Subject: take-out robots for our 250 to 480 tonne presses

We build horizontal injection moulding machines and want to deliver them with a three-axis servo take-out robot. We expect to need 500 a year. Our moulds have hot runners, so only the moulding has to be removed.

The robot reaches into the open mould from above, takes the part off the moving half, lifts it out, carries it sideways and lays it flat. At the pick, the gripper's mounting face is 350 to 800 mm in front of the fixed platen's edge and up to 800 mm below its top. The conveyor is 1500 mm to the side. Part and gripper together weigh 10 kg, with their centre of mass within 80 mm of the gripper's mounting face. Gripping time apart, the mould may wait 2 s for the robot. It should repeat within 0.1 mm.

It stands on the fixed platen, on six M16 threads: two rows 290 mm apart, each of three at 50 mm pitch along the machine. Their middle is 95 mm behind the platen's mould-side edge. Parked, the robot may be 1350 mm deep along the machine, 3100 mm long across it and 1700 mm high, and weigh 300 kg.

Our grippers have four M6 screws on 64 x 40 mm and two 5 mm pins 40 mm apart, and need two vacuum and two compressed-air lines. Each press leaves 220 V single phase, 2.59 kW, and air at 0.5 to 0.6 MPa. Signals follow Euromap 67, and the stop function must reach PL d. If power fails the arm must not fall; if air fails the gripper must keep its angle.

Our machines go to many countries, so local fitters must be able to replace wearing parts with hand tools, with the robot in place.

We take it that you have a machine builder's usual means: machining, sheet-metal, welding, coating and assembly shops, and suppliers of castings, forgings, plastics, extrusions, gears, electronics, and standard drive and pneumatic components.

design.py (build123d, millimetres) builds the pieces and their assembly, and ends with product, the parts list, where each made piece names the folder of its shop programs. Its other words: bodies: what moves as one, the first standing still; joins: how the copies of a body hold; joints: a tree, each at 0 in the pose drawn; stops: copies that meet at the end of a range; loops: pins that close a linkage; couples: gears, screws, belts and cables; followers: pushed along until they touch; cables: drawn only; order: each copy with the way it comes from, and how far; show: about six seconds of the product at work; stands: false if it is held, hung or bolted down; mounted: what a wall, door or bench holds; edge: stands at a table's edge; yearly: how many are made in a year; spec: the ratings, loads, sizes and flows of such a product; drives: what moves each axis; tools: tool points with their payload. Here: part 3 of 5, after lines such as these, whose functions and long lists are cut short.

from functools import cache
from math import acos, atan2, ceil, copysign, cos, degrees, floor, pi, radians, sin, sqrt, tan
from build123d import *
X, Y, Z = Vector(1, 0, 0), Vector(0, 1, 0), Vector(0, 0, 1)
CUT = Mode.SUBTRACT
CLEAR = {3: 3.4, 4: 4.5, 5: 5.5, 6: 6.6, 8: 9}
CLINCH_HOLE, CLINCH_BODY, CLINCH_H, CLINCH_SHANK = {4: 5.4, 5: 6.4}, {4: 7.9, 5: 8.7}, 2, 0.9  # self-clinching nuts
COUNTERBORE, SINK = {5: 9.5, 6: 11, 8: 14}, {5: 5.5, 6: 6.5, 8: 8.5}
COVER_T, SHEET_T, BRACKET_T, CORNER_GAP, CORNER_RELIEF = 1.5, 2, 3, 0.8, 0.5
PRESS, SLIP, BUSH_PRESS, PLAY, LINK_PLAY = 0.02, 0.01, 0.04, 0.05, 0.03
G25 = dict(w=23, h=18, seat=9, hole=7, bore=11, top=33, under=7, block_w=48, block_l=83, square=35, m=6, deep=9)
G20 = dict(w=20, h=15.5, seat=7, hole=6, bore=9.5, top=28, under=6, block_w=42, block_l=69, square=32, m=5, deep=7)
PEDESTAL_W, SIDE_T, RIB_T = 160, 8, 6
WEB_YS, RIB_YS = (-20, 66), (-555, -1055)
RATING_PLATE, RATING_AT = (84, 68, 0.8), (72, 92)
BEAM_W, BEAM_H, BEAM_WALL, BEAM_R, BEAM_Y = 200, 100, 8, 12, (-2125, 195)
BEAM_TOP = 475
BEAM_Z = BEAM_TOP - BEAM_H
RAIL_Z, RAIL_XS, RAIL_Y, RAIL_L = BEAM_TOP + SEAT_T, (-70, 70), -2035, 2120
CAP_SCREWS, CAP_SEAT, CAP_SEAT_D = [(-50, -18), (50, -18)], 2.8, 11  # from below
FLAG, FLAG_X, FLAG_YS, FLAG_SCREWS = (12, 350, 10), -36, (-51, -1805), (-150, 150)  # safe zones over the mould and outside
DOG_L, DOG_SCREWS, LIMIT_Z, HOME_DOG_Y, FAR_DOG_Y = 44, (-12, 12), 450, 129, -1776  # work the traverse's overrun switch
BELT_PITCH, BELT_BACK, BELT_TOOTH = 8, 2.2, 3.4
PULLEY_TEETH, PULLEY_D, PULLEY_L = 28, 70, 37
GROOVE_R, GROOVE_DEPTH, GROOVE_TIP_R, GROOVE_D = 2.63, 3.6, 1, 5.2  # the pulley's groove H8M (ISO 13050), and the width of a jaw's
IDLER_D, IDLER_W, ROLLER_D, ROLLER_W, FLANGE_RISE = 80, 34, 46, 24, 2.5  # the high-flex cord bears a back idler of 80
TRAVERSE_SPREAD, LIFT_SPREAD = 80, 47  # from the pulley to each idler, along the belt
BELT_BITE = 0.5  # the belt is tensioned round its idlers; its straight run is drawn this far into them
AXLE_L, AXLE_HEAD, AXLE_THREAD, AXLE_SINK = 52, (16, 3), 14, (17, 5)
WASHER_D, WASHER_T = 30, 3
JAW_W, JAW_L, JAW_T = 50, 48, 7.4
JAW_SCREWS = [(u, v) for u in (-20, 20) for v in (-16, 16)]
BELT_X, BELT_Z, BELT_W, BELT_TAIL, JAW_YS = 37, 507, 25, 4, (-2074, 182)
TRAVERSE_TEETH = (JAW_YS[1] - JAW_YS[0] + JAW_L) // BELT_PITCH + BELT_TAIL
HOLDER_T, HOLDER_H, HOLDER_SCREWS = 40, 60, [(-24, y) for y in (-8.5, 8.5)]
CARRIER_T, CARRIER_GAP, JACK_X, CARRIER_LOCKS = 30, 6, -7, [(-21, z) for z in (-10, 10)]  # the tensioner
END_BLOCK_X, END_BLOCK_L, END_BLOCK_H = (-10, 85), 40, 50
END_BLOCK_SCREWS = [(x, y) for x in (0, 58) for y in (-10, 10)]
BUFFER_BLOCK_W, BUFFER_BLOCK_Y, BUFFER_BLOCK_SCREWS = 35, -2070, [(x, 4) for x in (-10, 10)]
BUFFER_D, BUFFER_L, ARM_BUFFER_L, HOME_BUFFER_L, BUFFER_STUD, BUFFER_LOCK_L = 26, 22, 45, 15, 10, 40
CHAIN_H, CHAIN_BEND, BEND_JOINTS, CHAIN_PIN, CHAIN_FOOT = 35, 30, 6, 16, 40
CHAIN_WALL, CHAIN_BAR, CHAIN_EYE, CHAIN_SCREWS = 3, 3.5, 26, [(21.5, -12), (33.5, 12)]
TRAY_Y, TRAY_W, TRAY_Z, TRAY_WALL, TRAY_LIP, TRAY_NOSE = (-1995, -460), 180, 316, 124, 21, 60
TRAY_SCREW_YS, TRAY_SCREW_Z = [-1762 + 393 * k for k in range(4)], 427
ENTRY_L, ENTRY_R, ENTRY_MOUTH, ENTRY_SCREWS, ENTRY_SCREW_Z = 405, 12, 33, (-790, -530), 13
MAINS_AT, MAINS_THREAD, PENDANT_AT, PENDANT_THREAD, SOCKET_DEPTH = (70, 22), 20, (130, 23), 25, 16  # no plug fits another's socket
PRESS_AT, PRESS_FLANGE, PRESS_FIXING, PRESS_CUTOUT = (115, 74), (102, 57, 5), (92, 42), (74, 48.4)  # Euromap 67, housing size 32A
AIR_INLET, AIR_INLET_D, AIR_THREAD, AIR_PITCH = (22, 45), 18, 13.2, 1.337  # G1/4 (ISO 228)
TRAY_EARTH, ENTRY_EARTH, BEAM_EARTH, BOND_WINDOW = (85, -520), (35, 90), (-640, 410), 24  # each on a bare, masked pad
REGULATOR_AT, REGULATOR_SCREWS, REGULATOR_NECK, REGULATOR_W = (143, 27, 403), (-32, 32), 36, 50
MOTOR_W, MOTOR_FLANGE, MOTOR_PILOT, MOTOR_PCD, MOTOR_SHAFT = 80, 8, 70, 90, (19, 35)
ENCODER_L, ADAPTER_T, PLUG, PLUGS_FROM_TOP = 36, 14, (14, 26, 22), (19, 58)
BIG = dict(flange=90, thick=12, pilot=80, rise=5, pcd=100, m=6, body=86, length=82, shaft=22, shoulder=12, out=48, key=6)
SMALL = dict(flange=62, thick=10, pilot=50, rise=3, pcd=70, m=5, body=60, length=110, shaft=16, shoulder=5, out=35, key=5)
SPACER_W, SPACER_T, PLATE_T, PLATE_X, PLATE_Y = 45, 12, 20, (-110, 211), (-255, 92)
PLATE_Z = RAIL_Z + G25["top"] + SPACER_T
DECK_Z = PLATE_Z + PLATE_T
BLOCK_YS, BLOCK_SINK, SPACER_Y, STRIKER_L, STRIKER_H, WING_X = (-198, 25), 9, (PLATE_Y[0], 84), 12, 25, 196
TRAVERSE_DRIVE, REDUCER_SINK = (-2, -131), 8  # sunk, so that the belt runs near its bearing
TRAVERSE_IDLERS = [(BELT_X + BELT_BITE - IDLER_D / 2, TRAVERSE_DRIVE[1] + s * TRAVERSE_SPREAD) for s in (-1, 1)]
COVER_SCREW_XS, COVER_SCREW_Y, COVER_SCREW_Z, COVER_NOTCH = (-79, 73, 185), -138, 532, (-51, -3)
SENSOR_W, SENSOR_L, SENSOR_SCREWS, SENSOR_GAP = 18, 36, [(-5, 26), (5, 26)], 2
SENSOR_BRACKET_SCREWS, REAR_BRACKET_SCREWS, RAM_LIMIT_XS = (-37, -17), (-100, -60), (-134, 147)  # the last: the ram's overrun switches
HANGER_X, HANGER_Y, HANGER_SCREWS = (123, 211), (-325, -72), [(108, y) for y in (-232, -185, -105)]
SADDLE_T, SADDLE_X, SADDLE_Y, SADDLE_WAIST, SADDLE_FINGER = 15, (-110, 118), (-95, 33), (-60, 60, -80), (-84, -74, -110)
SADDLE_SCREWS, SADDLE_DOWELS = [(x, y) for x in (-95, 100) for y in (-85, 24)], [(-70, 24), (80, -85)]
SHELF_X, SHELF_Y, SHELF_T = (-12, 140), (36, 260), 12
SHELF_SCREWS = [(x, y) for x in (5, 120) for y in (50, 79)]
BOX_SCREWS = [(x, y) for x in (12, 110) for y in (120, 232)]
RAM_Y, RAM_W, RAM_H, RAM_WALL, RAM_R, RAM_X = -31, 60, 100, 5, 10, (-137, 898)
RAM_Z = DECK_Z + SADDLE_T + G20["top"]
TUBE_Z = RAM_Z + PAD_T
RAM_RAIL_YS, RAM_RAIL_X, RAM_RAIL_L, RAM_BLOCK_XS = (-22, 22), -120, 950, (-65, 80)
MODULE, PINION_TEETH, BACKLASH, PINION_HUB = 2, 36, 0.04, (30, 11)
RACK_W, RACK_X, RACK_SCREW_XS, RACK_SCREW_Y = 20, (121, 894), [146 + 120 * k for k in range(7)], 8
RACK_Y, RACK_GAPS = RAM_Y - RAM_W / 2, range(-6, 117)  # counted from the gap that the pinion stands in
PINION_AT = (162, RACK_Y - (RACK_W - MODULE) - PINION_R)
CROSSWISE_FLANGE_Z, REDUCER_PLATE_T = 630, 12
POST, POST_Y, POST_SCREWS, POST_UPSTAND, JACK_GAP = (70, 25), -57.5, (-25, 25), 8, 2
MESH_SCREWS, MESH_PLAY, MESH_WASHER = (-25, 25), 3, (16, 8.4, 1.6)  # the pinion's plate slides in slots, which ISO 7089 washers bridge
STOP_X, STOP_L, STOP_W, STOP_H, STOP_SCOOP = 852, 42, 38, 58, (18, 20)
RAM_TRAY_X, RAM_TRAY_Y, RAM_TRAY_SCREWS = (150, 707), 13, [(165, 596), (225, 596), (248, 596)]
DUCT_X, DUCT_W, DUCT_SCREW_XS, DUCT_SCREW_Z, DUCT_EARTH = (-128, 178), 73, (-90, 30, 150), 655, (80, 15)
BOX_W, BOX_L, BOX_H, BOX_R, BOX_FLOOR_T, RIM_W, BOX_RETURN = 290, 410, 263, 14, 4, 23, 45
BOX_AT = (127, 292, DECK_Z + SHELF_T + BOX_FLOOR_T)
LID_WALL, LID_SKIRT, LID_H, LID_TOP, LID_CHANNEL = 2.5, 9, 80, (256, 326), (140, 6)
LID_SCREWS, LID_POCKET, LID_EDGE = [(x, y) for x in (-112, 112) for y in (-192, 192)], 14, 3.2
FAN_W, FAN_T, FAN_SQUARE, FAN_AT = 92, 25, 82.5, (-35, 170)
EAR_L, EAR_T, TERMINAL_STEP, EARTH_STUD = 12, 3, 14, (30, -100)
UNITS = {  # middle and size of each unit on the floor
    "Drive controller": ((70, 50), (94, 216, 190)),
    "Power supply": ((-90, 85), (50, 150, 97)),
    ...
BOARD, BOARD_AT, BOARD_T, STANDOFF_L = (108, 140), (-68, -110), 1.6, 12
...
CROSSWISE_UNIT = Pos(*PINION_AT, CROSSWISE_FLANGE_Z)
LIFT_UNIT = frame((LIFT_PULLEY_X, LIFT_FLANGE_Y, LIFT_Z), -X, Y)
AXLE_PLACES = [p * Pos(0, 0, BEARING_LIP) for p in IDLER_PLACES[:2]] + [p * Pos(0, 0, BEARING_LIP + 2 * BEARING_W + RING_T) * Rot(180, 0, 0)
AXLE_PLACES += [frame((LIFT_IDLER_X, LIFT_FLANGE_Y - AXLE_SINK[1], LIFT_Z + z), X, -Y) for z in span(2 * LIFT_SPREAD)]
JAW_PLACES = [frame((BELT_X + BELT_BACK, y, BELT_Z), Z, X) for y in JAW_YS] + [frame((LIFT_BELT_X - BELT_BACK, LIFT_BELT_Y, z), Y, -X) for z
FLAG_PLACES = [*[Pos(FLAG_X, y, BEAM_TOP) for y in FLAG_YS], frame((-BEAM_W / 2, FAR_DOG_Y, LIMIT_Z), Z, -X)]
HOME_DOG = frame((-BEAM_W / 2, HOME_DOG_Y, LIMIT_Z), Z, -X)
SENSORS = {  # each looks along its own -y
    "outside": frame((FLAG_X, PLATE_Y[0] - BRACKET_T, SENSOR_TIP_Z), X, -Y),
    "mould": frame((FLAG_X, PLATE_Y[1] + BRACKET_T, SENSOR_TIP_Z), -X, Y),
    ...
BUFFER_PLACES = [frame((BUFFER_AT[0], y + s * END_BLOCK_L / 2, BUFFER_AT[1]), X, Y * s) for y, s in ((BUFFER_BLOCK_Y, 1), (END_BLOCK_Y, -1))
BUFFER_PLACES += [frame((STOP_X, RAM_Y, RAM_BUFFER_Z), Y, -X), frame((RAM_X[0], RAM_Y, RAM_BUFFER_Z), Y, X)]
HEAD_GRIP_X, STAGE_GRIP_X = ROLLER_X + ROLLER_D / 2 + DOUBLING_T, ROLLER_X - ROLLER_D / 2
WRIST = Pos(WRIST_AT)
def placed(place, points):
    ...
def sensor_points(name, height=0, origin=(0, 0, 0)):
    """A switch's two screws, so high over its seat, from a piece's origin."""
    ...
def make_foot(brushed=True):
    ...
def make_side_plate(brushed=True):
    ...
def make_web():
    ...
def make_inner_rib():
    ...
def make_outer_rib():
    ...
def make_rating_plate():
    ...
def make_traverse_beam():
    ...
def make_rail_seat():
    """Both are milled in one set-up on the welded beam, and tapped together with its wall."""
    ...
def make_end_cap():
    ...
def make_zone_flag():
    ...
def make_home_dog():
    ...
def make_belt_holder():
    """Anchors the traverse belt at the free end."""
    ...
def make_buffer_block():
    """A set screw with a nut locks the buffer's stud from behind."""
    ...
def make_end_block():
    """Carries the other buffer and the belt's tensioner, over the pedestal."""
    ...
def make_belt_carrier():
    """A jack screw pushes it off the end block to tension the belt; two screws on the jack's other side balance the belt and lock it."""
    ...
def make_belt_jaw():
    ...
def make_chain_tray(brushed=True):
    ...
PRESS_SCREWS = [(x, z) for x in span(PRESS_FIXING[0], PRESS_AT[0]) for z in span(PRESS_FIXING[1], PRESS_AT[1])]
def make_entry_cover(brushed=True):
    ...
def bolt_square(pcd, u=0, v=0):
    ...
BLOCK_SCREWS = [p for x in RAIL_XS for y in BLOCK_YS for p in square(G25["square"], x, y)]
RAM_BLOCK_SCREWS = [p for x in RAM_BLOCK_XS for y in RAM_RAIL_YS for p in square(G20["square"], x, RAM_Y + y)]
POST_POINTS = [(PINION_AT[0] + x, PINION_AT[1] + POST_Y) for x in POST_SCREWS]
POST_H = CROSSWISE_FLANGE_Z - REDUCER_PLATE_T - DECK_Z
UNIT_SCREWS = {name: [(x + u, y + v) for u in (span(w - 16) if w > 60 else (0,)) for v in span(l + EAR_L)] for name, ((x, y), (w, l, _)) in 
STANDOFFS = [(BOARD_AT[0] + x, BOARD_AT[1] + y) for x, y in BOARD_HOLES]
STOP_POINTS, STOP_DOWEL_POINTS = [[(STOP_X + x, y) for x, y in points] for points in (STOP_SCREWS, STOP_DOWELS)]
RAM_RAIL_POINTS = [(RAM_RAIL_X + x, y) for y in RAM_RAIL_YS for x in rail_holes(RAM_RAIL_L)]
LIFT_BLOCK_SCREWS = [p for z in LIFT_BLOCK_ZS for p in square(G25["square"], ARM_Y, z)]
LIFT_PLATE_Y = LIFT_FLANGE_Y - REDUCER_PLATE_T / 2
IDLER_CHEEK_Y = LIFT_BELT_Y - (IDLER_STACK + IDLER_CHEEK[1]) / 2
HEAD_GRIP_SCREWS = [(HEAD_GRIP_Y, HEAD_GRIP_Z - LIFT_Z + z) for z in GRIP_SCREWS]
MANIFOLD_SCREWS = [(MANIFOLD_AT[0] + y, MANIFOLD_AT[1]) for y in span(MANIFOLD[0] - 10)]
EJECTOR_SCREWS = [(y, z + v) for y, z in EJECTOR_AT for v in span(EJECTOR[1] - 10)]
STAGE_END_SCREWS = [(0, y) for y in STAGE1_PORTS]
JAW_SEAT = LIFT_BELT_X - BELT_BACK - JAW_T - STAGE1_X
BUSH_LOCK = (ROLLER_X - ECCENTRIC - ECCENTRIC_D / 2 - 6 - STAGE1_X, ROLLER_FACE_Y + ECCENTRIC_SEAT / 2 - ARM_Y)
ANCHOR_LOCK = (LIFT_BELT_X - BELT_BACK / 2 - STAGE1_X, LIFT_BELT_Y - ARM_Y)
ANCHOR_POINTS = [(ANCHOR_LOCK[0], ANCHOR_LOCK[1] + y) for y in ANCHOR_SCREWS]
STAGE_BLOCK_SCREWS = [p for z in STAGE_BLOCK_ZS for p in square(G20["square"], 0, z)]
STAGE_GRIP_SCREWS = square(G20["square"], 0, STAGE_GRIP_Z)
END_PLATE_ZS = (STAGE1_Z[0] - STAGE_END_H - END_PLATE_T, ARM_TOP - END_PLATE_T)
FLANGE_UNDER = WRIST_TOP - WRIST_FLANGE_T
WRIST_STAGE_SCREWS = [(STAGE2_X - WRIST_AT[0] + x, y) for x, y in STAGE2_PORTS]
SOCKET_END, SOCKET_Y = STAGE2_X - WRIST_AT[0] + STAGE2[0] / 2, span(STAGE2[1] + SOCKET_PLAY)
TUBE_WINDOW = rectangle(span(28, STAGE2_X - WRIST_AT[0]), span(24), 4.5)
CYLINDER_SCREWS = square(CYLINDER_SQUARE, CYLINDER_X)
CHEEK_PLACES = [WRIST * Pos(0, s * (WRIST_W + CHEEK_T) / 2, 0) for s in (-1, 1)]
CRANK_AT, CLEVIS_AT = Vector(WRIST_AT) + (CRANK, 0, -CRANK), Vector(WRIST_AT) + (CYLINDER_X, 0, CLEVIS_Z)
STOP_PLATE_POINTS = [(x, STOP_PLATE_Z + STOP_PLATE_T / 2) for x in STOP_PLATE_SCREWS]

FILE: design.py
@cache
def make_wrist_flange():
    """The second stage stands in its socket, against the end wall."""
    t = WRIST_FLANGE_T
    with BuildPart() as part:
        box(WRIST_X, span(WRIST_W), (-t, WRIST_SOCKET))
        prism(at_z(0), rectangle((WRIST_X[0] - 10, SOCKET_END), SOCKET_Y, SOCKET_R), WRIST_SOCKET, CUT)
        prism(at_z(-t), TUBE_WINDOW, t, CUT)
        counterbored(on_z(-t, WRIST_STAGE_SCREWS), Z, 6, t)
        holes(on_z(-t, CYLINDER_SCREWS), Z, 6, t + WRIST_SOCKET)
        for y, way in zip(span(WRIST_W), (Y, -Y)):
            tapped([(x, y, -t / 2) for x in CHEEK_SCREWS], way, 6, 12)
    return part.part


@cache
def make_wrist_cheek(brushed=True):
    x0, x1, r, y, top = STOP_PLATE_X[0], CHEEK_SCREWS[1] + 10, 18, CHEEK_T / 2, WRIST_TOP + WRIST_SOCKET
    with BuildPart() as part:
        prism(at_y(y), [(x0, top, 3), (x0, 50, 20), (-r, 25, 20), (-r, 0), (r, 0), (r, 25, 20), (x1, 150, 20), (x1, top, 3)], CHEEK_T)
        rods([(0, y, 0)], -Y, 2 * r, CHEEK_T)
        if brushed:
            break_edges(part, CHEEK_T)
        holes([(0, y, 0)], -Y, BUSH_D, CHEEK_T)
        holes([(x, y, WRIST_TOP - WRIST_FLANGE_T / 2) for x in CHEEK_SCREWS] + on_y(y, STOP_PLATE_POINTS), -Y, CLEAR[6], CHEEK_T)
        holes(on_y(y, CHEEK_PORTS), -Y, 10, CHEEK_T)
    return part.part


@cache
def make_stop_plate():
    """Ties the cheeks together and carries both shock absorbers; screwing these in or out sets the tool square."""
    (x0, x1), (y0, y1), (notch_x, notch_y), t = STOP_PLATE_X, span(WRIST_W), STOP_PLATE_NOTCH, STOP_PLATE_T
    with BuildPart() as part:
        prism(at_z(0), [(x0, y0), (notch_x, y0), (notch_x, notch_y, 6), (x1, notch_y), (x1, y1), (x0, y1)], t)
        holes([(x, y, t) for x, y, _ in DAMPERS], -Z, DAMPER_M, t)
        for y, way in ((y0, Y), (y1, -Y)):
            tapped([(x, y, t / 2) for x in STOP_PLATE_SCREWS], way, 6, 12)
    return part.part


@cache
def make_wrist_bush():
    (flange, t), bore, d = BUSH_FLANGE, PIVOT_D + PLAY, BUSH_D + BUSH_PRESS
    with BuildPart() as part:
        turned([(bore, -t), (flange, -t), (flange, 0), (d, 0), (d, CHEEK_T - 0.5), (d - 1, CHEEK_T), (bore, CHEEK_T)])
    return part.part


@cache
def make_flip_block():
    """Its back meets the one shock absorber, and the step beside its crank the other."""
    hub, eye, heel, y = FLIP_HUB, FLIP_EYE, FLIP_HEEL, FLIP_Y[1]
    with BuildPart() as part:
        prism(at_y(y), [(-FLIP_FACE, hub), (-FLIP_FACE, -hub), (heel + hub - eye, -hub, 10), (heel, -eye, 8), (eye, -eye, 10), (eye, -hub, 10), (eye - 2 * hub, hub, 10)], FLIP_W)
        box((hub, eye), span(FORK_W), (-eye, hub), CUT)
        box((hub, eye), (FLIP_Y[0] + CRANK_W, y), (-eye, hub), CUT)
        holes([(0, y, 0)], -Y, PIVOT_D - PRESS, FLIP_W)
        holes([(CRANK, y, -CRANK)], -Y, LINK_PIN - PRESS, FLIP_W)
        tapped([(-FLIP_FACE, u, 0) for u in TOOL_SCREWS], X, 6, 14)
        holes([(-FLIP_FACE, u, 0) for u in TOOL_DOWELS], X, TOOL_DOWEL - PRESS, TOOL_DOWEL_L - TOOL_PLATE[2] + 2)
    return part.part


@cache
def make_wrist_link():
    with BuildPart() as part:
        with BuildSketch(at_z(-LINK_T / 2)), Locations((LINK_L / 2, 0)):
            SlotCenterToCenter(LINK_L, LINK_W)
        extrude(amount=LINK_T)
        holes([(x, 0, -LINK_T / 2) for x in (0, LINK_L)], Z, LINK_PIN + LINK_PLAY, LINK_T)
    return part.part


@cache
def make_clevis():
    (w, l), fork = CLEVIS, LINK_W / 2 + 3
    with BuildPart() as part:
        box(span(w), span(l), (-w / 2, CLEVIS_UP))
        box(span(w), span(FORK_W), (-w / 2, fork), CUT)
        holes([(0, l / 2, 0)], -Y, LINK_PIN - PRESS, l)
        holes([(0, 0, CLEVIS_UP)], -Z, ROD_M, CLEVIS_UP - fork)
    return part.part


@cache
def make_tool_plate():
    """Dowelled to the flip block; two more reamed holes locate the tool."""
    w, h, t = TOOL_PLATE
    with BuildPart() as part:
        prism(at_x(-t), rectangle(span(w), span(h), 4), t)
        countersunk([(-t, u, 0) for u in TOOL_SCREWS], X, 6, t)
        holes(on_x(0, TOOL_HOLES), -X, 6, t)
        dowel_seats(at_x(-t), [(u, 0) for u in TOOL_DOWELS], TOOL_DOWEL, t)
        holes([(0, 0, v) for v in TOOL_LOCATORS], -X, TOOL_DOWEL + SLIP, t)
    return part.part


# ======== Bought: guides, belts and chains
def guide_section(g, play):
    """A rail's section with its two raceways."""
    w, h = g["w"] / 2 + play, g["h"] + play
    side = [(w, -play), (w, h - 10), (w - 2, h - 8), (w - 2, h - 5), (w, h - 3), (w, h - 1), (w - 1, h)]
    return side + [(-x, z) for x, z in reversed(side)]


def make_rail(g, length):
    with BuildPart() as part:
        prism(at_y(length), guide_section(g, 0), length)
        holes([(0, y, 0) for y in rail_holes(length)], Z, g["hole"], g["h"])
        holes([(0, y, g["seat"]) for y in rail_holes(length)], Z, g["bore"], g["h"])
    return part.part


def make_block(g):
    w, l = g["block_w"], g["block_l"]
    with BuildPart() as part:
        box(span(w), span(l - 22), (g["under"], g["top"]))
        box(span(w - 1), span(l), (g["under"], g["top"] - 1))  # return caps and wipers
        prism(at_y(l / 2), guide_section(g, 0.03), l, CUT)
        holes(on_z(g["top"], square(g["square"])), -Z, g["m"], g["deep"])
    return part.part


def make_belt(teeth, width):
    """Along y from the middle of its first tooth, with its back on x = 0."""
    t, tip, half, past = BELT_BACK, BELT_BACK + BELT_TOOTH, GROOVE_D / 2 - 0.1, BELT_PITCH / 2
    row = [(x, k * BELT_PITCH + y) for k in range(teeth) for x, y in ((t, -half), (tip, -half / 2), (tip, half / 2), (t, half))]
    with BuildPart() as part:
        prism(at_z(-width / 2), [(0, -past), (t, -past), *row, (t, teeth * BELT_PITCH - past), (0, teeth * BELT_PITCH - past)], width)
    return part.part


def bight(reach, spread):
    """For a belt whose back runs so far from the pulley's axis: an idler's middle, the angle at which the belt leaves the pulley, and the length that the loop adds."""
    idler, between = Vector(reach + BELT_BITE - IDLER_D / 2, spread), (PULLEY_D + IDLER_D) / 2 + BELT_BACK
    angle = atan2(idler.Y, idler.X) + acos(between / idler.length)
    return idler, angle, 2 * (between * (pi - angle) + sqrt(idler.length**2 - between**2) - spread)


TRAVERSE_BIGHT, LIFT_BIGHT = (BELT_X - TRAVERSE_DRIVE[0], TRAVERSE_SPREAD), (LIFT_PULLEY_X - LIFT_BELT_X, LIFT_SPREAD)


def make_belt_bight(reach, spread, width):
    # Where the belt leaves its line, round both idlers and the pulley; drawn about the pulley's axis as a closed band without teeth
    idler, angle, _ = bight(reach, spread)
    out = Vector(cos(angle), sin(angle))
    with BuildPart() as part:
        for on_pulley, on_idler, end, mode in ((BELT_BACK, 0, reach - 0.1, Mode.ADD), (0, BELT_BACK, reach + 5, CUT)):
            half = [(p.X, p.Y) for p in (out * (PULLEY_D / 2 + on_pulley), idler - out * (IDLER_D / 2 + on_idler), idler, Vector(end, spread))]
            with BuildSketch(at_z(-width / 2)) as side:
                Circle(PULLEY_D / 2 + on_pulley)
                Polygon(*[(x, -y) for x, y in half], *reversed(half), (0, 0), align=None)
                with Locations(idler, (idler.X, -spread)):
                    Circle(IDLER_D / 2 + on_idler, mode=CUT)
            extrude(side.sketch, amount=width, dir=Z, mode=mode)
        box((reach - 0.5, reach - 0.1), span(2 * spread - 20), span(width))
    return max(part.part.solids(), key=lambda s: s.volume)


def make_doubling_belt():
    # Its teeth run on the plain rollers; it is drawn without them
    with BuildPart() as part:
        with BuildSketch(at_y(DOUBLING_W / 2)):
            SlotCenterToCenter(STAGE_END_ZS[1] - STAGE_END_ZS[0], ROLLER_D + 2 * DOUBLING_T, rotation=90)
            SlotCenterToCenter(STAGE_END_ZS[1] - STAGE_END_ZS[0], ROLLER_D, rotation=90, mode=CUT)
        extrude(amount=DOUBLING_W)
    return part.part


def chain_piece(chain, x0, x1, eye, pin):
    """Two side plates from x0 to x1, with an eye at the one end, a pin at the other, or both."""
    h, wall, lean = CHAIN_H / 2, 2 * CHAIN_WALL + 0.2, CHAIN_H / 2 * tan(radians(CHAIN_BEND / 2 + 3))
    outline = [(x0 + 0.1, -h), (x1 - 0.1, -h), (x1 - 0.1, 0), (x1 - 0.1 - lean * pin, h), (x0 + 0.1 + lean * eye, h), (x0 + 0.1, 0)]
    for s in (-1, 1):
        outer, inner, way = s * chain.width / 2, s * (chain.width / 2 - wall), Y * s
        prism(at_y(max(outer, inner)), outline, wall)
        if eye:
            holes([(x0, inner, 0)], way, CHAIN_EYE + 0.4, wall - CHAIN_WALL)
            rods([(x0, outer, 0)], -way, CHAIN_EYE, CHAIN_WALL)
            holes([(x0, outer, 0)], -way, CHAIN_PIN + 0.2, CHAIN_WALL)
        if pin:
            holes([(x1, outer, 0)], -way, CHAIN_EYE + 0.4, wall - CHAIN_WALL)
            rods([(x1, inner, 0)], way, CHAIN_EYE, CHAIN_WALL)
            rods([(x1, inner, 0)], way, CHAIN_PIN, wall)
            holes([(x1, inner, 0)], way, CHAIN_PIN / 2, wall)


@cache
def make_chain_link(chain):
    with BuildPart() as part:
        chain_piece(chain, 0, chain.pitch, True, True)
        for z in span(CHAIN_H - CHAIN_BAR):
            box((7, chain.pitch - 7), span(chain.width), span(CHAIN_BAR, z))
    return part.part

def make_chain_end(chain, moving):
    side = 1 if moving else -1
    with BuildPart() as part:
        chain_piece(chain, *sorted((0, side * CHAIN_FOOT)), moving, not moving)
        if moving:  # it pivots both ways
            prism(at_y(chain.width / 2), [(0, -CHAIN_EYE / 2), (CHAIN_FOOT / 2, -CHAIN_EYE / 2), (CHAIN_FOOT / 2 + 5, -CHAIN_H / 2), (0, -CHAIN_H / 2)], chain.width, CUT)
        box((side * 15, side * (CHAIN_FOOT - 0.1)), span(chain.width), (side * CHAIN_H / 2, side * (CHAIN_H / 2 - CHAIN_BAR)))
        holes([(side * u, v, side * CHAIN_H / 2) for u, v in CHAIN_SCREWS], Z * -side, CLEAR[5], CHAIN_BAR)
        for v in (-14, -5, 5, 14):  # the cables are tied to its comb
            box((side * (CHAIN_FOOT - 0.1), side * (CHAIN_FOOT + 8)), span(5, v), (side * (CHAIN_H / 2 - 1.5), side * (CHAIN_H / 2 - CHAIN_BAR)))
    return part.part


# ======== Bought: drives
def make_motor(length):
    """Its flange lies on z = 0 and its plugs look toward +x."""
    w, a, c = MOTOR_W / 2, MOTOR_W / 2 - 14, 3
    quarter = [(w, a - c), (w - c, a), (a + c, a), (a, a + c), (a, w - c), (a - c, w)]
    section = [tuple(Vector(p).rotate(Axis.Z, 90 * k))[:2] for k in range(4) for p in quarter]
    with BuildPart() as part:
        prism(at_z(0), rectangle(span(MOTOR_W), span(MOTOR_W), 5), MOTOR_FLANGE)
        prism(at_z(0), section, length - ENCODER_L - 1.5)
        rods([(0, 0, -3)], Z, MOTOR_PILOT - PLAY, length)
        prism(at_z(length - ENCODER_L), section, ENCODER_L)
        chamfer(part.faces().sort_by(Axis.Z)[-1].edges(), 1.5)
        for down in PLUGS_FROM_TOP:
            prism(at_x(w), rectangle(span(PLUG[1]), span(PLUG[2], length - down), 3), PLUG[0])
        holes(on_z(0, bolt_square(MOTOR_PCD)), Z, 6, MOTOR_FLANGE)
        holes([(0, 0, -3)], Z, MOTOR_SHAFT[0] + PLAY, 15)
        holes([(0, 0, 12)], Z, 41, 70.2)
    return part.part


@cache
def make_motor_shaft():
    with BuildPart() as part:
        turned([(0, -MOTOR_SHAFT[1]), (MOTOR_SHAFT[0], -MOTOR_SHAFT[1]), (MOTOR_SHAFT[0], 12.1), (40, 12.1), (40, 82.1), (0, 82.1)])
    return part.part


def make_reducer(r):
    """Its output flange lies on z = 0; the motor stands on its adapter."""
    length = r["length"]
    with BuildPart() as part:
        prism(at_z(0), rectangle(span(r["flange"]), span(r["flange"]), 4), r["thick"])
        rods([(0, 0, -r["rise"])], Z, r["pilot"] - PLAY, r["rise"])
        rods([(0, 0, 0)], Z, r["body"], length - ADAPTER_T)
        if r is SMALL:
            prism(at_z(52), rectangle(span(r["flange"]), span(r["flange"]), 4), 15)
        prism(at_z(length - ADAPTER_T), rectangle(span(MOTOR_W), span(MOTOR_W), 5), ADAPTER_T)
        holes(on_z(0, bolt_square(r["pcd"])), Z, r["m"], r["thick"])
        holes(on_z(length, bolt_square(MOTOR_PCD)), -Z, 5, ADAPTER_T - 2)
        turned([(0, -r["rise"]), (r["shaft"] + 6 + PLAY, -r["rise"]), (r["shaft"] + 6 + PLAY, 20), (40 + PLAY, 20), (40 + PLAY, length - 8), (30, length - 8),
                (30, length - 4), (MOTOR_PILOT, length - 4), (MOTOR_PILOT, length), (0, length)], CUT)
    return part.part


def make_reducer_shaft(r):
    d, end = r["shaft"], -r["out"]
    with BuildPart() as part:
        turned([(0, end), (d - 1, end), (d - 0.01, end + 0.5), (d - 0.01, -r["shoulder"]), (d + 6, -r["shoulder"]), (d + 6, 20.1), (40, 20.1), (40, 30), (0, 30)])
        box((0, keyway(d, r["key"]) - 0.3), span(r["key"] - 0.01), (end + 3, -r["shoulder"] - 3))
        holes([(0, 0, end)], Z, r["m"], 14)
    return part.part


def make_reducer_hub(r):
    top, floor_z = r["length"] - 8.1, r["length"] - MOTOR_SHAFT[1] - 1
    with BuildPart() as part:
        turned([(0, 30.1), (40, 30.1), (40, top), (MOTOR_SHAFT[0], top), (MOTOR_SHAFT[0], floor_z), (0, floor_z)])
        box((0, 20), span(1.5), (top - 16, top), CUT)
    return part.part


@cache
def make_buffer(length):
    with BuildPart() as part:
        turned([(0, -BUFFER_STUD), (8, -BUFFER_STUD), (8, 0), (BUFFER_D, 0), (BUFFER_D, length - 2), (BUFFER_D - 4, length), (0, length)])
    return part.part


# ======== Bought: electrics and air
@cache
def make_sensor():
    with BuildPart() as part:
        box(span(SENSOR_W), (0, SENSOR_L), (0, SENSOR_W))
        holes(on_z(0, SENSOR_SCREWS), Z, CLEAR[3], SENSOR_W)
    return part.part


def make_unit(name):
    # A case on two ears, with its terminals on the step at each end
    (x, y), (w, l, h) = UNITS[name]
    with BuildPart() as part:
        box(span(w), span(l + 2 * EAR_L), (0, EAR_T))
        box(span(w), span(l), (0, h - TERMINAL_STEP))
        box(span(w), span(l - 2 * TERMINAL_STEP), (0, h))
        holes([(u - x, v - y, 0) for u, v in UNIT_SCREWS[name]], Z, CLEAR[4], EAR_T)
    return part.part


def make_fan():
    with BuildPart() as part:
        prism(at_y(0), rectangle(span(FAN_W), span(FAN_W), 4), FAN_T)
        holes([(0, 0, 0)], -Y, FAN_W - 4, FAN_T)
        rods([(0, 0, 0)], -Y, 36, FAN_T)
        with Locations(at_y(-FAN_T / 2)), PolarLocations(31, 7), Locations(Rot(35, 0, 0)):
            Box(28, 20, 1.5)
        holes(on_y(0, square(FAN_SQUARE)), -Y, CLEAR[4], FAN_T)
    return part.part


def make_round_socket(thread, key_angle):
    with BuildPart() as part:
        turned([(0, -SOCKET_DEPTH), (thread, -SOCKET_DEPTH), (thread, 0), (thread + 6, 0), (thread + 6, 3), (thread + 2, 3), (thread + 2, 14), (thread - 3, 14), (thread - 3, 5), (0, 5)])
        with PolarLocations(thread / 2 - 2, 1, key_angle), Locations((0, 0, 9)):
            Box(3, 2, 8)  # its key
    return part.part


def make_press_socket():
    (w, h, t), (inner_w, inner_h) = PRESS_FLANGE, [size - 1 for size in PRESS_CUTOUT]
    with BuildPart() as part:
        prism(at_z(0), rectangle(span(w), span(h), 3), t)
        prism(at_z(t), rectangle(span(inner_w + 8), span(h), 4), 21)
        prism(at_z(2 * t), rectangle(span(inner_w), span(inner_h), 2), 21, CUT)
        prism(at_z(-SOCKET_DEPTH), rectangle(span(inner_w), span(inner_h), 2), SOCKET_DEPTH)
        holes([(u, v, 0) for u in span(PRESS_FIXING[0]) for v in span(PRESS_FIXING[1])], Z, CLEAR[4], t)
    return part.part


def hexagon(z, across_flats, height, mode=Mode.ADD):
    with BuildSketch(at_z(z)) as outline:
        RegularPolygon(across_flats / 2, 6, major_radius=False)
    extrude(outline.sketch, amount=height, mode=mode)


@cache
def make_nut(m, across_flats, height):
    with BuildPart() as part:
        hexagon(0, across_flats, height)
        holes([(0, 0, 0)], Z, m, height)
    return part.part


@cache
def make_clinch_nut(m):
    hole, d = CLINCH_HOLE[m], CLINCH_BODY[m]
    with BuildPart() as part:
        turned([(m, -CLINCH_SHANK), (hole, -CLINCH_SHANK), (hole, 0), (d, 0), (d, CLINCH_H), (m, CLINCH_H)])
    return part.part


def make_grommet(hole, t, bore):
    with BuildPart() as part:
        turned([(bore, -t - 2), (hole, -t - 2), (hole + 2, -t), (hole, -t), (hole, 0), (hole + 5, 0), (hole + 5, 2), (bore, 2)])
    return part.part


def make_regulator():
    with BuildPart() as part:
        prism(at_z(-56), rectangle(span(REGULATOR_W), span(REGULATOR_W), 5), 56)
        turned([(0, 8), (REGULATOR_NECK, 8), (REGULATOR_NECK, -1), (42, -1), (42, -128), (32, -135), (0, -135)])
        for y, way in zip(span(REGULATOR_W), (Y, -Y)):
            holes([(0, y, -30)], way, AIR_THREAD, 9)
    return part.part


def make_regulator_knob():
    with BuildPart() as part:
        turned([(0, 8), (35, 8), (35, 57), (31, 60), (0, 60)])
        with Locations((0, 0, 44)), PolarLocations(18.5, 12):
            Cylinder(2, 40, mode=CUT)
    return part.part


def make_regulator_gauge():
    with BuildPart() as part:
        prism(at_x(REGULATOR_W / 2), rectangle(span(30), span(30, -30), 4), 12)
        holes([(REGULATOR_W / 2 + 12, 0, -30)], -X, 22, 1)
    return part.part


def make_regulator_switch():
    with BuildPart() as part:
        prism(at_x(REGULATOR_W / 2), rectangle(span(16), (-74, -45), 2), 10)
    return part.part


def make_regulator_drain():
    with BuildPart() as part:
        turned([(0, -135), (18, -135), (18, -146), (9, -146), (9, -158), (0, -158)])
    return part.part


@cache
def make_hose_fitting():
    with BuildPart() as part:
        turned([(0, -7), (AIR_THREAD, -7), (AIR_THREAD, 0), (14, 0), (14, 14), (0, 14)])
        hexagon(0, 17, 6)
        holes([(0, 0, 14)], -Z, 8, 21)
    return part.part


def make_manifold():
    w, h, t = MANIFOLD
    with BuildPart() as part:
        box((0, 16), span(w), span(h))
        for k in range(-2, 3):
            box((16, t), span(14, 15 * k), span(h - 6))
        holes([(0, y - MANIFOLD_AT[0], 0) for y, _ in MANIFOLD_SCREWS], X, CLEAR[4], 16)
    return part.part


@cache
def make_ejector():
    w, h, t = EJECTOR
    with BuildPart() as part:
        box((-EAR_T, 0), span(w), span(h))
        box((-t, 0), span(w), span(h - 20))
        holes([(0, 0, z) for z in span(h - 10)], -X, CLEAR[4], EAR_T)
    return part.part


def make_cylinder():
    """Hangs from z = 0; the ports' check valves and the reed switches lie on its -x face."""
    w, l, cover = CYLINDER_W, CYLINDER_L, CYLINDER_COVER
    with BuildPart() as part:
        prism(at_z(-l), rectangle(span(w), span(w), 4), l)
        rods([(-w / 2, 0, z) for z in (-2 * cover, cover - l)], -X, *CHECK_VALVE)
        for y, z in ((-16, -30), (16, 18 - l)):
            box((-w / 2 - 3, -w / 2), span(5, y), span(22, z))
        holes([(0, 0, -l)], Z, ROD_D + PLAY, cover)
        holes([(0, 0, cover - l)], Z, CYLINDER_BORE, CYLINDER_STROKE + PISTON_L)
        counterbored(on_z(-l, square(CYLINDER_SQUARE)), Z, 6, l, CYLINDER_SINK)
    return part.part


def make_piston():
    """The flip's stops hold it off both covers."""
    low, end, d = CYLINDER_COVER - CYLINDER_L + CYLINDER_STROKE / 2 - CRANK, CLEVIS_Z + CLEVIS_UP - FLANGE_UNDER, CYLINDER_BORE - PLAY
    with BuildPart() as part:
        turned([(0, end + ROD_THREAD), (ROD_M, end + ROD_THREAD), (ROD_M, end), (ROD_D, end), (ROD_D, low), (d, low), (d, low + PISTON_L), (0, low + PISTON_L)])
    return part.part


@cache
def make_damper():
    with BuildPart() as part:
        turned([(6 + PLAY, 0), (DAMPER_M, 0), (DAMPER_M, DAMPER_L), (0, DAMPER_L), (0, 8 + DAMPER_STROKE), (10, 8 + DAMPER_STROKE), (10, 4), (6 + PLAY, 4)])
        box(span(DAMPER_M), span(2), (DAMPER_L - 2, DAMPER_L), CUT)  # for a screwdriver
    return part.part


@cache
def make_plunger():
    with BuildPart() as part:
        turned([(0, -DAMPER_STROKE), (4, -DAMPER_STROKE), (6, 1 - DAMPER_STROKE), (6, 4), (10 - PLAY, 4), (10 - PLAY, 8), (0, 8)])
    return part.part


@cache
def make_fitting(tube):
    with BuildPart() as part:
        turned([(0, -CHEEK_T - 3), (10, -CHEEK_T - 3), (10, 0), (12, 0), (12, 13), (0, 13)])
        hexagon(0, 14, 6)
        holes([(0, 0, 13)], -Z, tube, CHEEK_T + 16)
    return part.part


# ======== Bought: screws and pins
HEADS = {"ISO4762": {3: (5.5, 3), 4: (7, 4), 5: (8.5, 5), 6: (10, 6), 8: (13, 8)}, "ISO7380": {3: (5.7, 1.65), 4: (7.6, 2.2), 5: (9.5, 2.75), 6: (10.5, 3.3)}}


def read_size(size):
    standard, thread = size.split(" M")
    return standard, *map(int, thread.split("x"))


@cache
def make_screw(size):
    standard, m, length = read_size(size)
    d, h = HEADS[standard][m] if standard in HEADS else (m, 0)
    head = {"ISO4762": [(m, 0), (d, 0), (d, 0.9 * h), (0.9 * d, h)], "ISO7380": [(m, 0), (d, 0), (d, 0.15 * h), (0.9 * d, 0.4 * h), (0.7 * d, 0.8 * h), (0.55 * d, h)],
            "ISO10642": [(m, -0.62 * m), (2.24 * m, 0)], "ISO4026": [(m, 0)]}[standard]
    key = {"ISO4762": 0.8, "ISO4026": 0.5}.get(standard, 0.6) * m
    with BuildPart() as part:
        turned([(0, -length), (m - 1, -length), (m, 0.5 - length), *head, (0, h)])
        hexagon(h - key / 2, key, key, CUT)
    return part.part


def make_stud(m, length):
    with BuildPart() as part:
        turned([(0, 0), (m, 0), (m, length - 0.5), (m - 1, length), (0, length)])
    return part.part


@cache
def make_dowel(d, length):
    with BuildPart() as part:
        turned([(0, 0), (0.8 * d, 0), (d, d / 10), (d, length - d / 10), (0.8 * d, length), (0, length)])
    return part.part


# ======== Screws, by what they hold: size, link, where the heads bear, and the way in. All but the covers' go in with medium threadlocker.
def chain_screws(chain, end):
    return "ISO7380 M5x10", chain.to if end else chain.on, *chain.screws(end)


RAM, HEAD, BOX = Pos(0, RAM_Y, RAM_Z), Pos(HEAD_X, 0, LIFT_Z), Pos(BOX_AT)
FIRST, SECOND = Pos(STAGE1_X, ARM_Y, 0), Pos(STAGE2_X, ARM_Y, 0)
LIFT_RAIL_PLACE = frame((STAGE1_X + STAGE1[0] / 2, ARM_Y, LIFT_RAIL_Z), Y, X)
STAGE_RAIL_PLACE = frame((STAGE1_X - STAGE1[0] / 2, ARM_Y, STAGE_RAIL_Z), -Y, -X)
RAM_RAIL_PLACES = [frame((RAM_RAIL_X, RAM_Y + y, RAM_Z), Y, -Z) for y in RAM_RAIL_YS]
MOTOR_PLACES = [unit * Pos(0, 0, r["length"]) for unit, r in ((TRAVERSE_UNIT, BIG), (CROSSWISE_UNIT, SMALL), (LIFT_UNIT, BIG))]
MOTOR_PLACES[2] *= Rot(0, 0, -90)  # plugs down
PINION_PLACE = CROSSWISE_UNIT * Rot(0, 0, 90)
WASHER_PLACES = [unit * Pos(0, 0, -BIG["shoulder"] - PULLEY_L - WASHER_T) for unit in (TRAVERSE_UNIT, LIFT_UNIT)]
WASHER_PLACES += [CROSSWISE_UNIT * Pos(0, 0, -SMALL["shoulder"] - PINION_HUB[1] - RACK_W - WASHER_T)]
AXLE_WASHER_PLACES = [p * Pos(0, 0, AXLE_L + 1) for p in AXLE_PLACES]
ENTRY_WALL = Pos(TRAY_AT) * Pos(0, TRAY_Y[1] + COVER_T + 0.5, 0)
EARTH_PLACES = [(BOX * Pos(EARTH_STUD), BOX_FLOOR_T), (Pos(TRAY_AT) * Pos(*TRAY_EARTH, SHEET_T), SHEET_T), (Pos(DUCT_AT) * Pos(DUCT_EARTH), SHEET_T)]
EARTH_PLACES += [(ENTRY_WALL * frame((ENTRY_EARTH[0], -COVER_T, ENTRY_EARTH[1]), X, -Y), COVER_T)]
MAINS_PLACE, PENDANT_PLACE, PRESS_PLACE, AIR_PLACE = [ENTRY_WALL * frame((x, 0, z), X, Y) for x, z in (MAINS_AT, PENDANT_AT, PRESS_AT, AIR_INLET)]
BEHIND_WALL = Pos(0, 0, -COVER_T) * Rot(180, 0, 0)
POST_PLACE = Pos(PINION_AT[0], PINION_AT[1] + POST_Y, DECK_Z)
MESH_WASHER_PLACES = [POST_PLACE * Pos(x, 0, POST_H + REDUCER_PLATE_T) for x in MESH_SCREWS]
CAGE = on_z(MOTOR_FLANGE, bolt_square(MOTOR_PCD))
SIDES = list(enumerate((1, -1)))

SCREWS = {
    "traverse rails": ("ISO4762 M6x20", "frame", [(x, RAIL_Y + y, RAIL_Z + G25["seat"]) for x in RAIL_XS for y in rail_holes(RAIL_L)], -Z),
    "flags": ("ISO10642 M4x16", "frame", [p for place in FLAG_PLACES[:2] for p in placed(place, [(0, y, FLAG[2]) for y in FLAG_SCREWS])], -Z),
    "dogs": ("ISO10642 M4x16", "frame", [p for place, ys in ((FLAG_PLACES[2], FLAG_SCREWS), (HOME_DOG, DOG_SCREWS)) for p in placed(place, [(0, y, FLAG[2]) for y in ys])], X),
    "holder": ("ISO4762 M8x60", "frame", placed(HOLDER, on_z(HOLDER_H - SINK[8], HOLDER_SCREWS)), -Z),
    "buffer block": ("ISO4762 M8x60", "frame", placed(BUFFER_BLOCK, on_z(END_BLOCK_H, BUFFER_BLOCK_SCREWS)), -Z),
    "buffer lock": ("ISO4026 M8x40", "frame", placed(BUFFER_PLACES[0], [(0, 0, -BUFFER_STUD - BUFFER_LOCK_L)]), Y),
    "end block": ("ISO4762 M8x60", "frame", placed(END_BLOCK, on_z(END_BLOCK_H, END_BLOCK_SCREWS)), -Z),
    "carrier": ("ISO4762 M5x60", "frame", placed(CARRIER, on_y(JAW_L / 2 - SINK[5], CARRIER_LOCKS)), -Y),
    "jack": ("ISO4026 M8x20", "frame", placed(CARRIER, [(JACK_X, 20 - JAW_L / 2 - CARRIER_GAP, 0)]), -Y),
    "traverse jaws": ("ISO4762 M5x20", "frame", [p for place in JAW_PLACES[:2] for p in placed(place, on_z(JAW_T, JAW_SCREWS))], -X),
    "tray": ("ISO7380 M6x10", "frame", [(BEAM_W / 2 + SHEET_T, y, TRAY_SCREW_Z) for y in TRAY_SCREW_YS], -X),
    "entry cover": ("ISO7380 M4x8", "frame", placed(Pos(TRAY_AT), [(TRAY_W + COVER_T, y, ENTRY_SCREW_Z) for y in ENTRY_SCREWS]), -X),
    "press socket": ("ISO7380 M4x10", "frame", placed(ENTRY_WALL, on_y(PRESS_FLANGE[2], PRESS_SCREWS)), -Y),
    "beam earth": ("ISO7380 M5x10", "frame", [(BEAM_W / 2, *BEAM_EARTH)], -X),
    "regulator": ("ISO7380 M5x10", "frame", [(BEAM_W / 2 + SHEET_T, REGULATOR_AT[1] + y, REGULATOR_AT[2] + 20) for y in REGULATOR_SCREWS], -X),
    "caps": ("ISO7380 M5x10", "frame", [p for place in CAP_PLACES for p in placed(place, on_z(-BEAM_H / 2 - CAP_SEAT, CAP_SCREWS))], Z),
    **{f"{chain.name} chain {word}": chain_screws(chain, end) for chain in CHAINS for end, word in enumerate(("foot", "end"))},
    "carriage blocks": ("ISO4762 M6x30", "carriage", on_z(DECK_Z - BLOCK_SINK, BLOCK_SCREWS), -Z),
    "traverse reducer": ("ISO4762 M6x16", "carriage", placed(TRAVERSE_UNIT, on_z(SINK[6] + REDUCER_SINK - PLATE_T, bolt_square(BIG["pcd"]))), Z),
    "traverse motor": ("ISO4762 M5x16", "carriage", placed(MOTOR_PLACES[0], CAGE), -Z),
    "traverse pulley": ("ISO7380 M6x16", "traverse pulley", [WASHER_PLACES[0].position], Z),
    "idler axles": ("ISO4762 M5x16", "carriage", on_z(DECK_Z + WASHER_T, TRAVERSE_IDLERS), -Z),
    "hanger": ("ISO4762 M6x16", "carriage", on_z(PLATE_Z - BRACKET_T, HANGER_SCREWS), Z),
    "sensor bracket": ("ISO7380 M4x10", "carriage", [(x, PLATE_Y[0] - BRACKET_T, PLATE_Z + PLATE_T / 2) for x in SENSOR_BRACKET_SCREWS], Y),
    "rear bracket": ("ISO7380 M4x10", "carriage", [(x, PLATE_Y[1] + BRACKET_T, PLATE_Z + PLATE_T / 2) for x in REAR_BRACKET_SCREWS], -Y),
    **{name: ("ISO4762 M3x25", "ram" if name == "arm up" else "carriage", sensor_points(name, SENSOR_W), -Plane(place).z_dir) for name, place in SENSORS.items()},
    "cover front": ("ISO7380 M4x8", "carriage", [(x, PLATE_Y[0] - COVER_T, COVER_SCREW_Z) for x in COVER_SCREW_XS], Y),
    **{f"cover side {k}": ("ISO7380 M4x8", "carriage", [(PLATE_X[k] - s * COVER_T, COVER_SCREW_Y, COVER_SCREW_Z)], X * s) for k, s in SIDES},
    "saddle": ("ISO4762 M8x30", "carriage", on_z(DECK_Z + SADDLE_T, SADDLE_SCREWS), -Z),
    "ram blocks": ("ISO4762 M5x16", "carriage", on_z(DECK_Z + SINK[5], RAM_BLOCK_SCREWS), Z),
    "post": ("ISO4762 M8x30", "carriage", on_z(PLATE_Z + SINK[8], POST_POINTS), Z),
    "pinion plate": ("ISO4762 M8x30", "carriage", [p.position + Z * MESH_WASHER[2] for p in MESH_WASHER_PLACES], -Z),
    "mesh jack": ("ISO4026 M6x16", "carriage", placed(POST_PLACE, [(0, -POST[1] / 2 - 16, POST_H + REDUCER_PLATE_T / 2)]), Y),
    "crosswise reducer": ("ISO4762 M5x16", "carriage", placed(CROSSWISE_UNIT, on_z(SINK[5] - REDUCER_PLATE_T, bolt_square(SMALL["pcd"]))), Z),
    "crosswise motor": ("ISO4762 M5x16", "carriage", placed(MOTOR_PLACES[1], CAGE), -Z),
    "pinion": ("ISO4762 M5x16", "pinion", [WASHER_PLACES[2].position], Z),
    "shelf": ("ISO4762 M6x20", "carriage", on_z(DECK_Z + SHELF_T - SINK[6], SHELF_SCREWS), -Z),
    "box": ("ISO7380 M6x12", "carriage", on_z(BOX_AT[2], BOX_SCREWS), -Z),
    "units": ("ISO4762 M4x8", "carriage", placed(BOX, [p for points in UNIT_SCREWS.values() for p in on_z(EAR_T, points)]), -Z),
    "board": ("ISO7380 M3x6", "carriage", placed(BOX, on_z(STANDOFF_L - BOX_FLOOR_T + BOARD_T, STANDOFFS)), -Z),
    "fan": ("ISO7380 M4x35", "carriage", placed(BOX, on_y(BOX_L / 2, square(FAN_SQUARE, *FAN_AT))), -Y),
    "lid": ("ISO7380 M4x8", "carriage", placed(BOX, on_z(BOX_H + LID_WALL, LID_SCREWS)), -Z),
    "ram tray": ("ISO7380 M5x10", "carriage", on_y(BOX_AT[1] - BOX_L / 2 - SHEET_T, RAM_TRAY_SCREWS), Y),
    "ram rails": ("ISO4762 M5x12", "ram", placed(RAM, on_z(-G20["seat"], RAM_RAIL_POINTS)), Z),
    "rack": ("ISO10642 M5x25", "ram", [(x, RACK_Y - RACK_SCREW_Y, TUBE_Z + RACK_W) for x in RACK_SCREW_XS], -Z),
    "tail stop": ("ISO4762 M8x60", "ram", placed(RAM, on_z(SINK[8] - STOP_H, STOP_POINTS[:2])), Z),
    "tail stop heel": ("ISO4762 M8x30", "ram", placed(RAM, on_z(-STOP_SCOOP[1], STOP_POINTS[2:])), Z),
    "duct": ("ISO7380 M5x10", "ram", [(x, DUCT_AT[1] + SHEET_T, DUCT_SCREW_Z) for x in DUCT_SCREW_XS], -Y),
    "head": ("ISO4762 M8x25", "ram", placed(HEAD, on_x(SINK[8], HEAD_SCREWS)), X),
    "lift axles": ("ISO4762 M5x16", "ram", [(p * Pos(0, 0, WASHER_T)).position for p in AXLE_WASHER_PLACES[4:]], Y),
    "idler cheek": ("ISO7380 M5x25", "ram", placed(HEAD, [(0, IDLER_CHEEK_Y, z) for z in IDLER_CHEEK_SCREWS]), X),
    "lift plate": ("ISO4762 M6x30", "ram", placed(HEAD, [(0, LIFT_PLATE_Y, z) for z in LIFT_PLATE_SCREWS]), X),
    "lift blocks": ("ISO4762 M6x20", "ram", placed(HEAD, on_x(HEAD_T - SINK[6], LIFT_BLOCK_SCREWS)), -X),
    "head stop": ("ISO4762 M6x20", "ram", placed(HEAD, on_z(HEAD_Z[1] + HEAD_STOP_T, HEAD_STOP_SCREWS)), -Z),
    "head grip": ("ISO4762 M5x50", "ram", placed(HEAD, on_x(HEAD_GRIP_X - HEAD_X + SINK[5], HEAD_GRIP_SCREWS)), X),
    "grip jaw": ("ISO4762 M5x20", "ram", [(HEAD_GRIP_X - GRIP_T, GRIP_SCREW_Y, HEAD_GRIP_Z + z) for z in GRIP_SCREWS], X),
    "lift reducer": ("ISO4762 M6x16", "ram", placed(LIFT_UNIT, on_z(SINK[6] - REDUCER_PLATE_T, bolt_square(BIG["pcd"]))), Y),
    "lift motor": ("ISO4762 M5x16", "ram", placed(MOTOR_PLACES[2], CAGE), -Y),
    "lift pulley": ("ISO7380 M6x16", "lift pulley", [WASHER_PLACES[1].position], Y),
    "lift cover": ("ISO7380 M4x8", "ram", [(LIFT_PLATE_END + COVER_T, LIFT_PLATE_Y, LIFT_Z + z) for z in LIFT_COVER_SCREWS], -X),
    "lift cover top": ("ISO7380 M4x8", "ram", [(LIFT_PULLEY_X + x, LIFT_PLATE_Y, LIFT_Z + LIFT_COVER_Z[1]) for x in LIFT_COVER_TOP_SCREWS], -Z),
    "valve plate": ("ISO4762 M6x16", "ram", placed(HEAD, [(HEAD_T / 2, HEAD_Y[1] + BRACKET_T, z) for z in VALVE_PLATE_SCREWS]), -Y),
    "manifold": ("ISO4762 M4x25", "ram", placed(Pos(VALVE_PLATE_AT), on_x(BRACKET_T + 16, MANIFOLD_SCREWS)), -X),
    "ejectors": ("ISO4762 M4x8", "ram", placed(Pos(VALVE_PLATE_AT), on_x(-EAR_T, EJECTOR_SCREWS)), X),
    "lift rail": ("ISO4762 M6x20", "first stage", placed(LIFT_RAIL_PLACE, [(0, y, G25["seat"]) for y in rail_holes(LIFT_RAIL_L)]), -X),
    "stage rail": ("ISO4762 M5x16", "first stage", placed(STAGE_RAIL_PLACE, [(0, y, G20["seat"]) for y in rail_holes(STAGE_RAIL_L)]), X),
    **{f"stage end {k}": ("ISO4762 M6x80", "first stage", placed(FIRST, on_z(END_PLATE_ZS[k] + k * END_PLATE_T + s * SINK[6], STAGE_END_SCREWS)), Z * s) for k, s in SIDES},

    **{f"end plate {k}": ("ISO4762 M6x20", "first stage", placed(FIRST, on_z(END_PLATE_ZS[k] + k * END_PLATE_T + s * SINK[6], [END_PLATE_SCREW])), Z * s) for k, s in SIDES},
    "roller axles": ("ISO4762 M5x16", "first stage", [(p * Pos(0, 0, WASHER_T)).position for p in AXLE_WASHER_PLACES[2:4]], -Y),
    "bushes": ("ISO4026 M6x6", "first stage", placed(FIRST, [(*BUSH_LOCK, z) for z in STAGE_END_ZS]), X),
    "lift jaw": ("ISO7380 M5x25", "first stage", placed(JAW_PLACES[2], on_z(-BELT_BACK - BELT_PLATE_T, JAW_SCREWS)), -X),
    "anchor jaw": ("ISO4762 M5x14", "first stage", placed(JAW_PLACES[3], on_z(-BELT_BACK - BELT_PLATE_T, JAW_SCREWS)), -X),
    "anchor": ("ISO4762 M6x25", "first stage", placed(FIRST, on_z(END_PLATE_ZS[0] + SINK[6], ANCHOR_POINTS)), Z),
    "anchor lock": ("ISO4026 M6x16", "first stage", placed(FIRST, [(*ANCHOR_LOCK, END_PLATE_ZS[0] + END_PLATE_T + ANCHOR_GAP - 16)]), Z),
    "arm flag": ("ISO7380 M4x10", "first stage", placed(FIRST, [(JAW_SEAT + BRACKET_T, ARM_FLAG_Y, STAGE_END_ZS[0] + z) for z in ARM_FLAG_SCREWS]), -X),
    "arm cover": ("ISO7380 M4x8", "first stage", [(x, ARM_COVER_Y, z + END_PLATE_T / 2) for x in ARM_COVER_SCREWS for z in END_PLATE_ZS], Y),
    "stage blocks": ("ISO4762 M5x55", "second stage", placed(SECOND, on_x(-STAGE2[0] / 2, STAGE_BLOCK_SCREWS)), X),
    "stage grip": ("ISO4762 M5x60", "second stage", placed(SECOND, on_x(-STAGE2[0] / 2, STAGE_GRIP_SCREWS)), X),
    "grip plate": ("ISO4762 M5x16", "second stage", [(STAGE_GRIP_X - GRIP_PLATE_T, GRIP_SCREW_Y, STAGE_GRIP_Z + z) for z in GRIP_SCREWS], X),
    "stage cap": ("ISO4762 M6x16", "second stage", placed(SECOND, on_z(STAGE2_Z[1] + STAGE_CAP_T, STAGE2_PORTS)), -Z),
    "chain angle": ("ISO7380 M5x10", "second stage", placed(Pos(CHAIN_ANGLE_AT), [(x, BRACKET_T, 0) for x in CHAIN_ANGLE_XS]), -Y),
    "wrist flange": ("ISO4762 M6x25", "second stage", placed(WRIST, on_z(FLANGE_UNDER + SINK[6], WRIST_STAGE_SCREWS)), Z),
    "cylinder": ("ISO4762 M6x120", "second stage", placed(WRIST, on_z(FLANGE_UNDER - CYLINDER_L + CYLINDER_SINK, CYLINDER_SCREWS)), Z),
    **{f"cheek {k}": ("ISO4762 M6x20", "second stage", placed(CHEEK_PLACES[k], [(x, -s * CHEEK_T / 2, WRIST_TOP - WRIST_FLANGE_T / 2) for x in CHEEK_SCREWS]), Y * s) for k, s in SIDES},
    **{f"stop plate {k}": ("ISO4762 M6x20", "second stage", placed(CHEEK_PLACES[k], on_y(-s * CHEEK_T / 2, STOP_PLATE_POINTS)), Y * s) for k, s in SIDES},
    "rod stud": ("ISO4026 M10x25", "piston", [CLEVIS_AT + Z * (CLEVIS_UP - 11)], Z),
    "tool plate": ("ISO10642 M6x20", "wrist", placed(WRIST, [(-FLIP_FACE - TOOL_PLATE[2], u, 0) for u in TOOL_SCREWS]), X),
}

# The screws that go into clinch nuts: their sheet, and how far behind their heads the nuts sit
CLINCHED = {"Traverse chain foot": ("Chain tray", CHAIN_BAR + SHEET_T), "Traverse chain end": ("Chain hanger", CHAIN_BAR + BRACKET_T),
            "Crosswise chain foot": ("Ram tray", CHAIN_BAR + SHEET_T), "Crosswise chain end": ("Ram duct", CHAIN_BAR + SHEET_T),
            "Lift chain foot": ("Valve plate", CHAIN_BAR + BRACKET_T), "Lift chain end": ("Chain angle", CHAIN_BAR + BRACKET_T),
            "ram tray": ("Box wall", 2 * SHEET_T), "entry cover": ("Chain tray", COVER_T + SHEET_T), "press socket": ("Entry cover", PRESS_FLANGE[2] + COVER_T),
            "manifold": ("Valve plate", 16 + BRACKET_T), "ejectors": ("Valve plate", EAR_T + BRACKET_T)}


def nut_places(role, behind):
    _, _, points, way = SCREWS[role]
    return [Plane(Vector(p) + way * behind, z_dir=way).location for p in points]


def clinch_places(m):
    return [(role, place) for role, (_, behind) in CLINCHED.items() if read_size(SCREWS[role][0])[1] == m for place in nut_places(role, behind)]


def clinch_nuts(role):
    return [f"Clinch nut M{m}-{k + 1}" for m in CLINCH_HOLE for k, (other, _) in enumerate(clinch_places(m)) if other == role]


def screw_places(size):
    return [Plane(Vector(p), z_dir=-way).location for kind, _, points, way in SCREWS.values() if kind == size for p in points]


def screw_name(size):
    standard, thread = size.split()
    return {"ISO4762": "Cap", "ISO7380": "Button", "ISO10642": "Countersunk", "ISO4026": "Set"}[standard] + " screw " + thread


def screws(role):
    """The names of the copies that do this job."""
    size, roles = SCREWS[role][0], list(SCREWS)
    before = sum(len(SCREWS[other][2]) for other in roles[:roles.index(role)] if SCREWS[other][0] == size)
    return [f"{screw_name(size)}-{before + k + 1}" for k in range(len(SCREWS[role][2]))]


if __name__ == "__main__":
    assembly = Compound(children=[
        Location() * make_foot(),  # Foot-1
        *[Pos(x, 0, 0) * make_side_plate() for x in (-PEDESTAL_W / 2, PEDESTAL_W / 2 - SIDE_T)],  # Side plate
        *[Pos(0, y, BEAM_Z) * make_web() for y in WEB_YS],  # Web
        Pos(0, RIB_YS[0], BEAM_Z) * make_inner_rib(),  # Inner rib-1
        Pos(0, RIB_YS[1], BEAM_Z) * make_outer_rib(),  # Outer rib-1
        Pos(PEDESTAL_W / 2, *RATING_AT) * make_rating_plate(),  # Rating plate-1
        Pos(0, 0, BEAM_Z) * make_traverse_beam(),  # Traverse beam-1
        *[Pos(x, 0, BEAM_TOP) * make_rail_seat() for x in RAIL_XS],  # Rail seat
        *[place * make_end_cap() for place in CAP_PLACES],  # End cap
        *[Pos(x, RAIL_Y, RAIL_Z) * make_rail(G25, RAIL_L) for x in RAIL_XS],  # Traverse rail
        *[Pos(x, y, RAIL_Z) * make_block(G25) for x in RAIL_XS for y in BLOCK_YS],  # Traverse block
        *[place * make_zone_flag() for place in FLAG_PLACES],  # Zone flag
        HOME_DOG * make_home_dog(),  # Home dog-1
        HOLDER * make_belt_holder(),  # Belt holder-1
        BUFFER_BLOCK * make_buffer_block(),  # Buffer block-1
        BUFFER_PLACES[0] * Pos(0, 0, -END_BLOCK_L) * Rot(180, 0, 0) * make_nut(8, 13, 6.8),  # Buffer nut-1
        END_BLOCK * make_end_block(),  # End block-1
        CARRIER * make_belt_carrier(),  # Belt carrier-1
        *[place * make_belt_jaw() for place in JAW_PLACES[:3]],  # Belt jaw
        *[place * make_buffer(BUFFER_L) for place in BUFFER_PLACES[:2]],  # Beam buffer
        *[place * make_buffer(BUFFER_L) for place in BUFFER_PLACES[2:]],  # Ram buffer
        Pos(BELT_X, JAW_YS[0] - (JAW_L - BELT_PITCH) / 2 - BELT_TAIL * BELT_PITCH, BELT_Z) * make_belt(TRAVERSE_TEETH, BELT_W),  # Traverse belt-1
        Pos(*TRAVERSE_DRIVE, BELT_Z) * make_belt_bight(*TRAVERSE_BIGHT, BELT_W),  # Traverse belt bight-1
        Pos(TRAY_AT) * make_chain_tray(),  # Chain tray-1
        Pos(TRAY_AT) * make_entry_cover(),  # Entry cover-1
        MAINS_PLACE * make_round_socket(MAINS_THREAD, 0),  # Mains socket-1
        MAINS_PLACE * BEHIND_WALL * make_nut(MAINS_THREAD, 26, 4),  # Mains nut-1
        PENDANT_PLACE * make_round_socket(PENDANT_THREAD, 90),  # Pendant socket-1
